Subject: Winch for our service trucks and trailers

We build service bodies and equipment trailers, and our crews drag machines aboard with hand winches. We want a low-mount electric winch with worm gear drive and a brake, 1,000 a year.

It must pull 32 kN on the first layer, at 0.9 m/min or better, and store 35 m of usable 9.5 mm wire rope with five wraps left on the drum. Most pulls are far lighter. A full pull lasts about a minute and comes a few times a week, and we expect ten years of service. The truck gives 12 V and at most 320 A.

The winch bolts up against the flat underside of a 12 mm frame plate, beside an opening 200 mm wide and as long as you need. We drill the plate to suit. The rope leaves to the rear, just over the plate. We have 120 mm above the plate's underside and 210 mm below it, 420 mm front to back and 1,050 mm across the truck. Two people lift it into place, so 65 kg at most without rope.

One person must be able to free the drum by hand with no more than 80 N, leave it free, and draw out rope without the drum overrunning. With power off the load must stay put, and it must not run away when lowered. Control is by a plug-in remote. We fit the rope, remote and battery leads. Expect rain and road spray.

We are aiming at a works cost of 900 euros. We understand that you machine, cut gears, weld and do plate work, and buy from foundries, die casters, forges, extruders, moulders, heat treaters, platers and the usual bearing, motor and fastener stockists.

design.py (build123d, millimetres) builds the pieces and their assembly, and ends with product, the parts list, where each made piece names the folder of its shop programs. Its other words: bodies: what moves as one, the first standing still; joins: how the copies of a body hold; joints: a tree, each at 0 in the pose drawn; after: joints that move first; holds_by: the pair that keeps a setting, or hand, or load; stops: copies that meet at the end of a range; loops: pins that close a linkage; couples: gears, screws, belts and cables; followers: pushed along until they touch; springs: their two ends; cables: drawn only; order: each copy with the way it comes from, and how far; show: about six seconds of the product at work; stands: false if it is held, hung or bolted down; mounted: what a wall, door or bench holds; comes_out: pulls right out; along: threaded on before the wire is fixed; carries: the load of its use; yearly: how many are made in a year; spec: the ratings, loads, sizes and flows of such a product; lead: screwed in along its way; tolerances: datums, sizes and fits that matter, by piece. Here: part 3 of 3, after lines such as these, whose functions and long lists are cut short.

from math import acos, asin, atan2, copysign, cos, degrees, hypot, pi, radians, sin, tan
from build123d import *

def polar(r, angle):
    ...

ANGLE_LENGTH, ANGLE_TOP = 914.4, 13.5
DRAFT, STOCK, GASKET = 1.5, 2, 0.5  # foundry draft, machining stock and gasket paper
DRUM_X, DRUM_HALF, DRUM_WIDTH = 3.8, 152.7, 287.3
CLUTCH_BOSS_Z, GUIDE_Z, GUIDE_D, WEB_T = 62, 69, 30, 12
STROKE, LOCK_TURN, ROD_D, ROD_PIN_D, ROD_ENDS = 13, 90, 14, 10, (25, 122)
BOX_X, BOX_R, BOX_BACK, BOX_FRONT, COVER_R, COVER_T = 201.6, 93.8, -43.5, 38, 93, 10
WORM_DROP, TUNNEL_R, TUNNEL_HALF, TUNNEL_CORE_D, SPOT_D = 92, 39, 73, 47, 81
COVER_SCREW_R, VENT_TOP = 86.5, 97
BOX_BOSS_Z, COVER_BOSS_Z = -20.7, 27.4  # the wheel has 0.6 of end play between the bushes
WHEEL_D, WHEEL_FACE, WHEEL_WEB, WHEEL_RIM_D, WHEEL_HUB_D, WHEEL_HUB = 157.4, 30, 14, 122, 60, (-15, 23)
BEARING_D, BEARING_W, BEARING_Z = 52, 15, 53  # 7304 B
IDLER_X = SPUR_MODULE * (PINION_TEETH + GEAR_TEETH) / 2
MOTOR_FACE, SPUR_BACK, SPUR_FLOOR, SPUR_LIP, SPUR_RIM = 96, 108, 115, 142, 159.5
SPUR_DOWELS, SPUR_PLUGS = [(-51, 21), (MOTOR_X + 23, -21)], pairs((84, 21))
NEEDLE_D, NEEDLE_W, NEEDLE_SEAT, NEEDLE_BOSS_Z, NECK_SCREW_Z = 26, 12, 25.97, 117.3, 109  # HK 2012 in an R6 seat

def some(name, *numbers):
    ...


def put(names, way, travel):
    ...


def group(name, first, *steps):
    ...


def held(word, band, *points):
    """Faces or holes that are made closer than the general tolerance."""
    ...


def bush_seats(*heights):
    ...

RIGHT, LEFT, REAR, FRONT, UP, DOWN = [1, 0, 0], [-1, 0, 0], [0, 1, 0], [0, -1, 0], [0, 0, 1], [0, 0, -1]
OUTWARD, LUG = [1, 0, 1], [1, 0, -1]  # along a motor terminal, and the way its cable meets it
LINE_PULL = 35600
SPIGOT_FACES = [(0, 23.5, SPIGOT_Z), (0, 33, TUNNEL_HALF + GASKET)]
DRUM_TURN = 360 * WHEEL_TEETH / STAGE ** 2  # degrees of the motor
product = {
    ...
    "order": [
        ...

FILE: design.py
        group("solenoids", "Solenoid bracket-1", put("Solenoid-1", REAR, 20), put("Solenoid-2", FRONT, 20), put(some("Foot screw", 1, 2), REAR, 20), put(some("Lock nut", 1, 2), FRONT, 15),
              put("Link strap-1", RIGHT, 15), put("Link strap-2", DOWN, 15), {"put": some("Field strap", 1, 2), "path": [[-14, 0, 0], [0, 0, -45]]},
              *[put(some(name, *numbers), way, travel) for name, travel in (("Terminal lock washer", 12.5), ("Terminal nut", 10.5))
                for numbers, way in (((1,), RIGHT), ((2, 6), LEFT), ((3, 4, 7, 8), DOWN))],
              put(some("Lock nut", 5, 6), REAR, 12), put(some("Lock nut", 7, 8), FRONT, 12)),
        put("@solenoids", RIGHT, 20), put(some("Cover screw", 1, 2), RIGHT, 30),
        group("solenoid cover", "Solenoid cover-1", put("Remote socket-1", RIGHT, 25), put(some("Socket screw", 1, 2), RIGHT, 20), put(some("Lock nut", 3, 4), LEFT, 15),
              put("Dust cap-1", RIGHT, 15), put("Stud sleeve-1", RIGHT, 10), put("Battery stud-1", LEFT, 35),
              *[put(name, RIGHT, 30) for name in ("Washer M8-1", "Terminal nut-13", "Washer M8-2", "Terminal nut-14")]),
        put("@solenoid cover", RIGHT, 110),
        # The battery stud's lead is connected through the cover's open underside, before the motor goes on
        *[{"put": [name], "path": [[travel, 0, 0], [0, 0, -50]]} for name, travel in (("Terminal lock washer-5", 12.5), ("Terminal nut-5", 10.5))],
        put(some("Sleeve", 1, 2, 3, 4, 5), RIGHT, 10),

        put(some("Washer M6", 4, 5, 6, 7, 8), RIGHT, 10), put([*some("Cover screw", 6, 7, 8), *some("Side screw", 1, 2)], RIGHT, 30),

        put("Bearing gasket-1", FRONT, 100),
        group("spur housing", "Spur housing-1", put(["Worm seal-1", "Motor seal-1"], REAR, 15), put(["Needle bearing-1", *some("Dowel", 1, 2)], FRONT, 60)),
        put("@spur housing", FRONT, 110), put(some("Neck screw, thread lock", 1, 2, 3, 4), FRONT, 100),  # 14 N m
        put(["Motor-1", "Motor shaft-1"], REAR, 60), put(some("Lock washer", 9, 10, 11), FRONT, 15), put(some("Motor nut", 1, 2, 3), FRONT, 15),
        *[put(some(name, *numbers), way, 15) for name in ("Terminal lock washer", "Terminal nut") for numbers, way in (((9, 10, 11), OUTWARD), ((12,), DOWN))],
        {"put": ["Motor key-1"], "path": [[3.5, 0, 0], [0, -50, 0]]}, put("Motor pinion-1", FRONT, 45), {"put": ["Pinion screw, thread lock-1"], "path": [[-10, 0, 0], [0, -20, 0]]},
        group("idler", "Idler shaft-1", put("Gear key-1", RIGHT, 10), put("Spur gear-1", REAR, 35), put("Gear washer-1", REAR, 15)),
        put("@idler", FRONT, 55), put("Snap ring-1", FRONT, 35), {"put": ["Gear key-2"], "path": [[8, 0, 0], [0, -35, 0]]}, put("Spur gear-2", FRONT, 35),
        put(some("Gear washer", 2, 3), FRONT, 15), put("Spur gasket-1", FRONT, 15),
        group("spur cover", "Spur cover-1", put(some("Needle bearing", 2, 3), REAR, 15), put(some("Level plug", 1, 2), FRONT, 12)),
        put("@spur cover", FRONT, 15), put(some("Spur screw", *range(1, 13)), FRONT, 25),

        put("Gear key-3", RIGHT, 8), put("Bearing gasket-2", REAR, 70), put("Brake housing-1", REAR, 75), put(some("Neck screw, thread lock", 5, 6, 7, 8), REAR, 110),
        # The balls stick in the hub's tracks with grease; spring, leaf and retainer hang on the cover's screws
        put("Brake hub-1", REAR, 100), put(some("Brake ball", 1, 2), REAR, 45), *[put(name, REAR, 40) for name in ("Cam plate-1", "Brake disc-1", "Brake gasket-1")],
        group("adjuster", "Adjusting screw-1", put("Jam nut-1", FRONT, 35), put("Thread seal-1", FRONT, 35)),
        group("brake cover", "Brake cover-1", put(some("Sealing washer", 1, 2), REAR, 10), put(some("Brake pin, thread lock", 1, 2), REAR, 40), put("@adjuster", REAR, 30),
              *[put(name, FRONT, 25) for name in ("Brake spring-1", "Leaf spring-1", "Retainer-1")]),
        put("@brake cover", REAR, 40), put(some("Cover screw", 9, 10, 11, 12), REAR, 40),

        put(some("Drain plug", 1, 2), DOWN, 12), put(some("Vent", 1, 2), UP, 12),
        put("Rear angle-1", UP, 70), put(some("Lock washer", 5, 6, 7, 8), REAR, 10), put([*some("Mounting screw", 4, 5, 6), "Short mounting screw, thread lock-2"], REAR, 30),
    ],
    "show": [
        {"move": {"pull": STROKE}, "seconds": 0.5}, {"move": {"lock": LOCK_TURN}, "seconds": 0.5}, {"move": {"free spool": -360}, "seconds": 1.5},
        {"move": {"lock": 0}, "seconds": 0.4}, {"move": {"pull": 0}, "seconds": 0.3}, {"move": {"motor": round(DRUM_TURN * 0.75)}, "seconds": 3.2, "steady": True},
    ],
    "carries": [{"on": ["Drum-1"], "newtons": LINE_PULL, "way": REAR}],
    "spec": {
        "size": [ANGLE_LENGTH, None, 278.6], "volts": 12, "use": "vehicle, outdoor",
        "loads": [{"joint": "shaft", "newton_metres": 1750}],
        "work": [{"drive": "pull", "by": "hand", "out": "clutch", "travel": STROKE}],
    },
    "tolerances": {name: {"features": features} for name, features in {
        "Drum": bush_seats(10 - DRUM_HALF, DRUM_HALF - 10),
        "Clutch housing": bush_seats(CLUTCH_BOSS_Z + 10),
        "Worm housing": bush_seats(BOX_BOSS_Z - 10) + held("place", 0.05, (25, 0, BOX_BOSS_Z), (*polar(COVER_SCREW_R, 70), BOX_FRONT))
                        + held("place", 0.03, *[(side * TUNNEL_HALF, -WORM_DROP, 33) for side in (-1, 1)]),
        "Worm cover": bush_seats(-3) + held("place", 0.05, (25, 0, COVER_BOSS_Z - BOX_FRONT - GASKET)),
        "Worm wheel": held("place", 0.05, *[(*polar(25, 45), z) for z in WHEEL_HUB]),
        "Worm": held("place", 0.03, *[(12, 0, side * BEARING_Z) for side in (-1, 1)]),
        "Brake housing": held("place", 0.03, *SPIGOT_FACES),
        "Spur housing": held("place", 0.03, *SPIGOT_FACES) + held("position", 0.03, (IDLER_X, 0, NEEDLE_BOSS_Z - 6), *[(*dowel, SPUR_RIM - 6) for dowel in SPUR_DOWELS]),
        "Spur cover": held("position", 0.03, *[(x, y, 4) for x, y in [(0, 0), (IDLER_X, 0), *SPUR_DOWELS]]),
    }.items()},
    "stands": False,
    # The installer bolts the angles to the plate with the M12 bolts from the box, and adds rope, remote, battery leads and their breaker; oil is left out
    "mounted": ["Front angle-1", "Rear angle-1"],
}
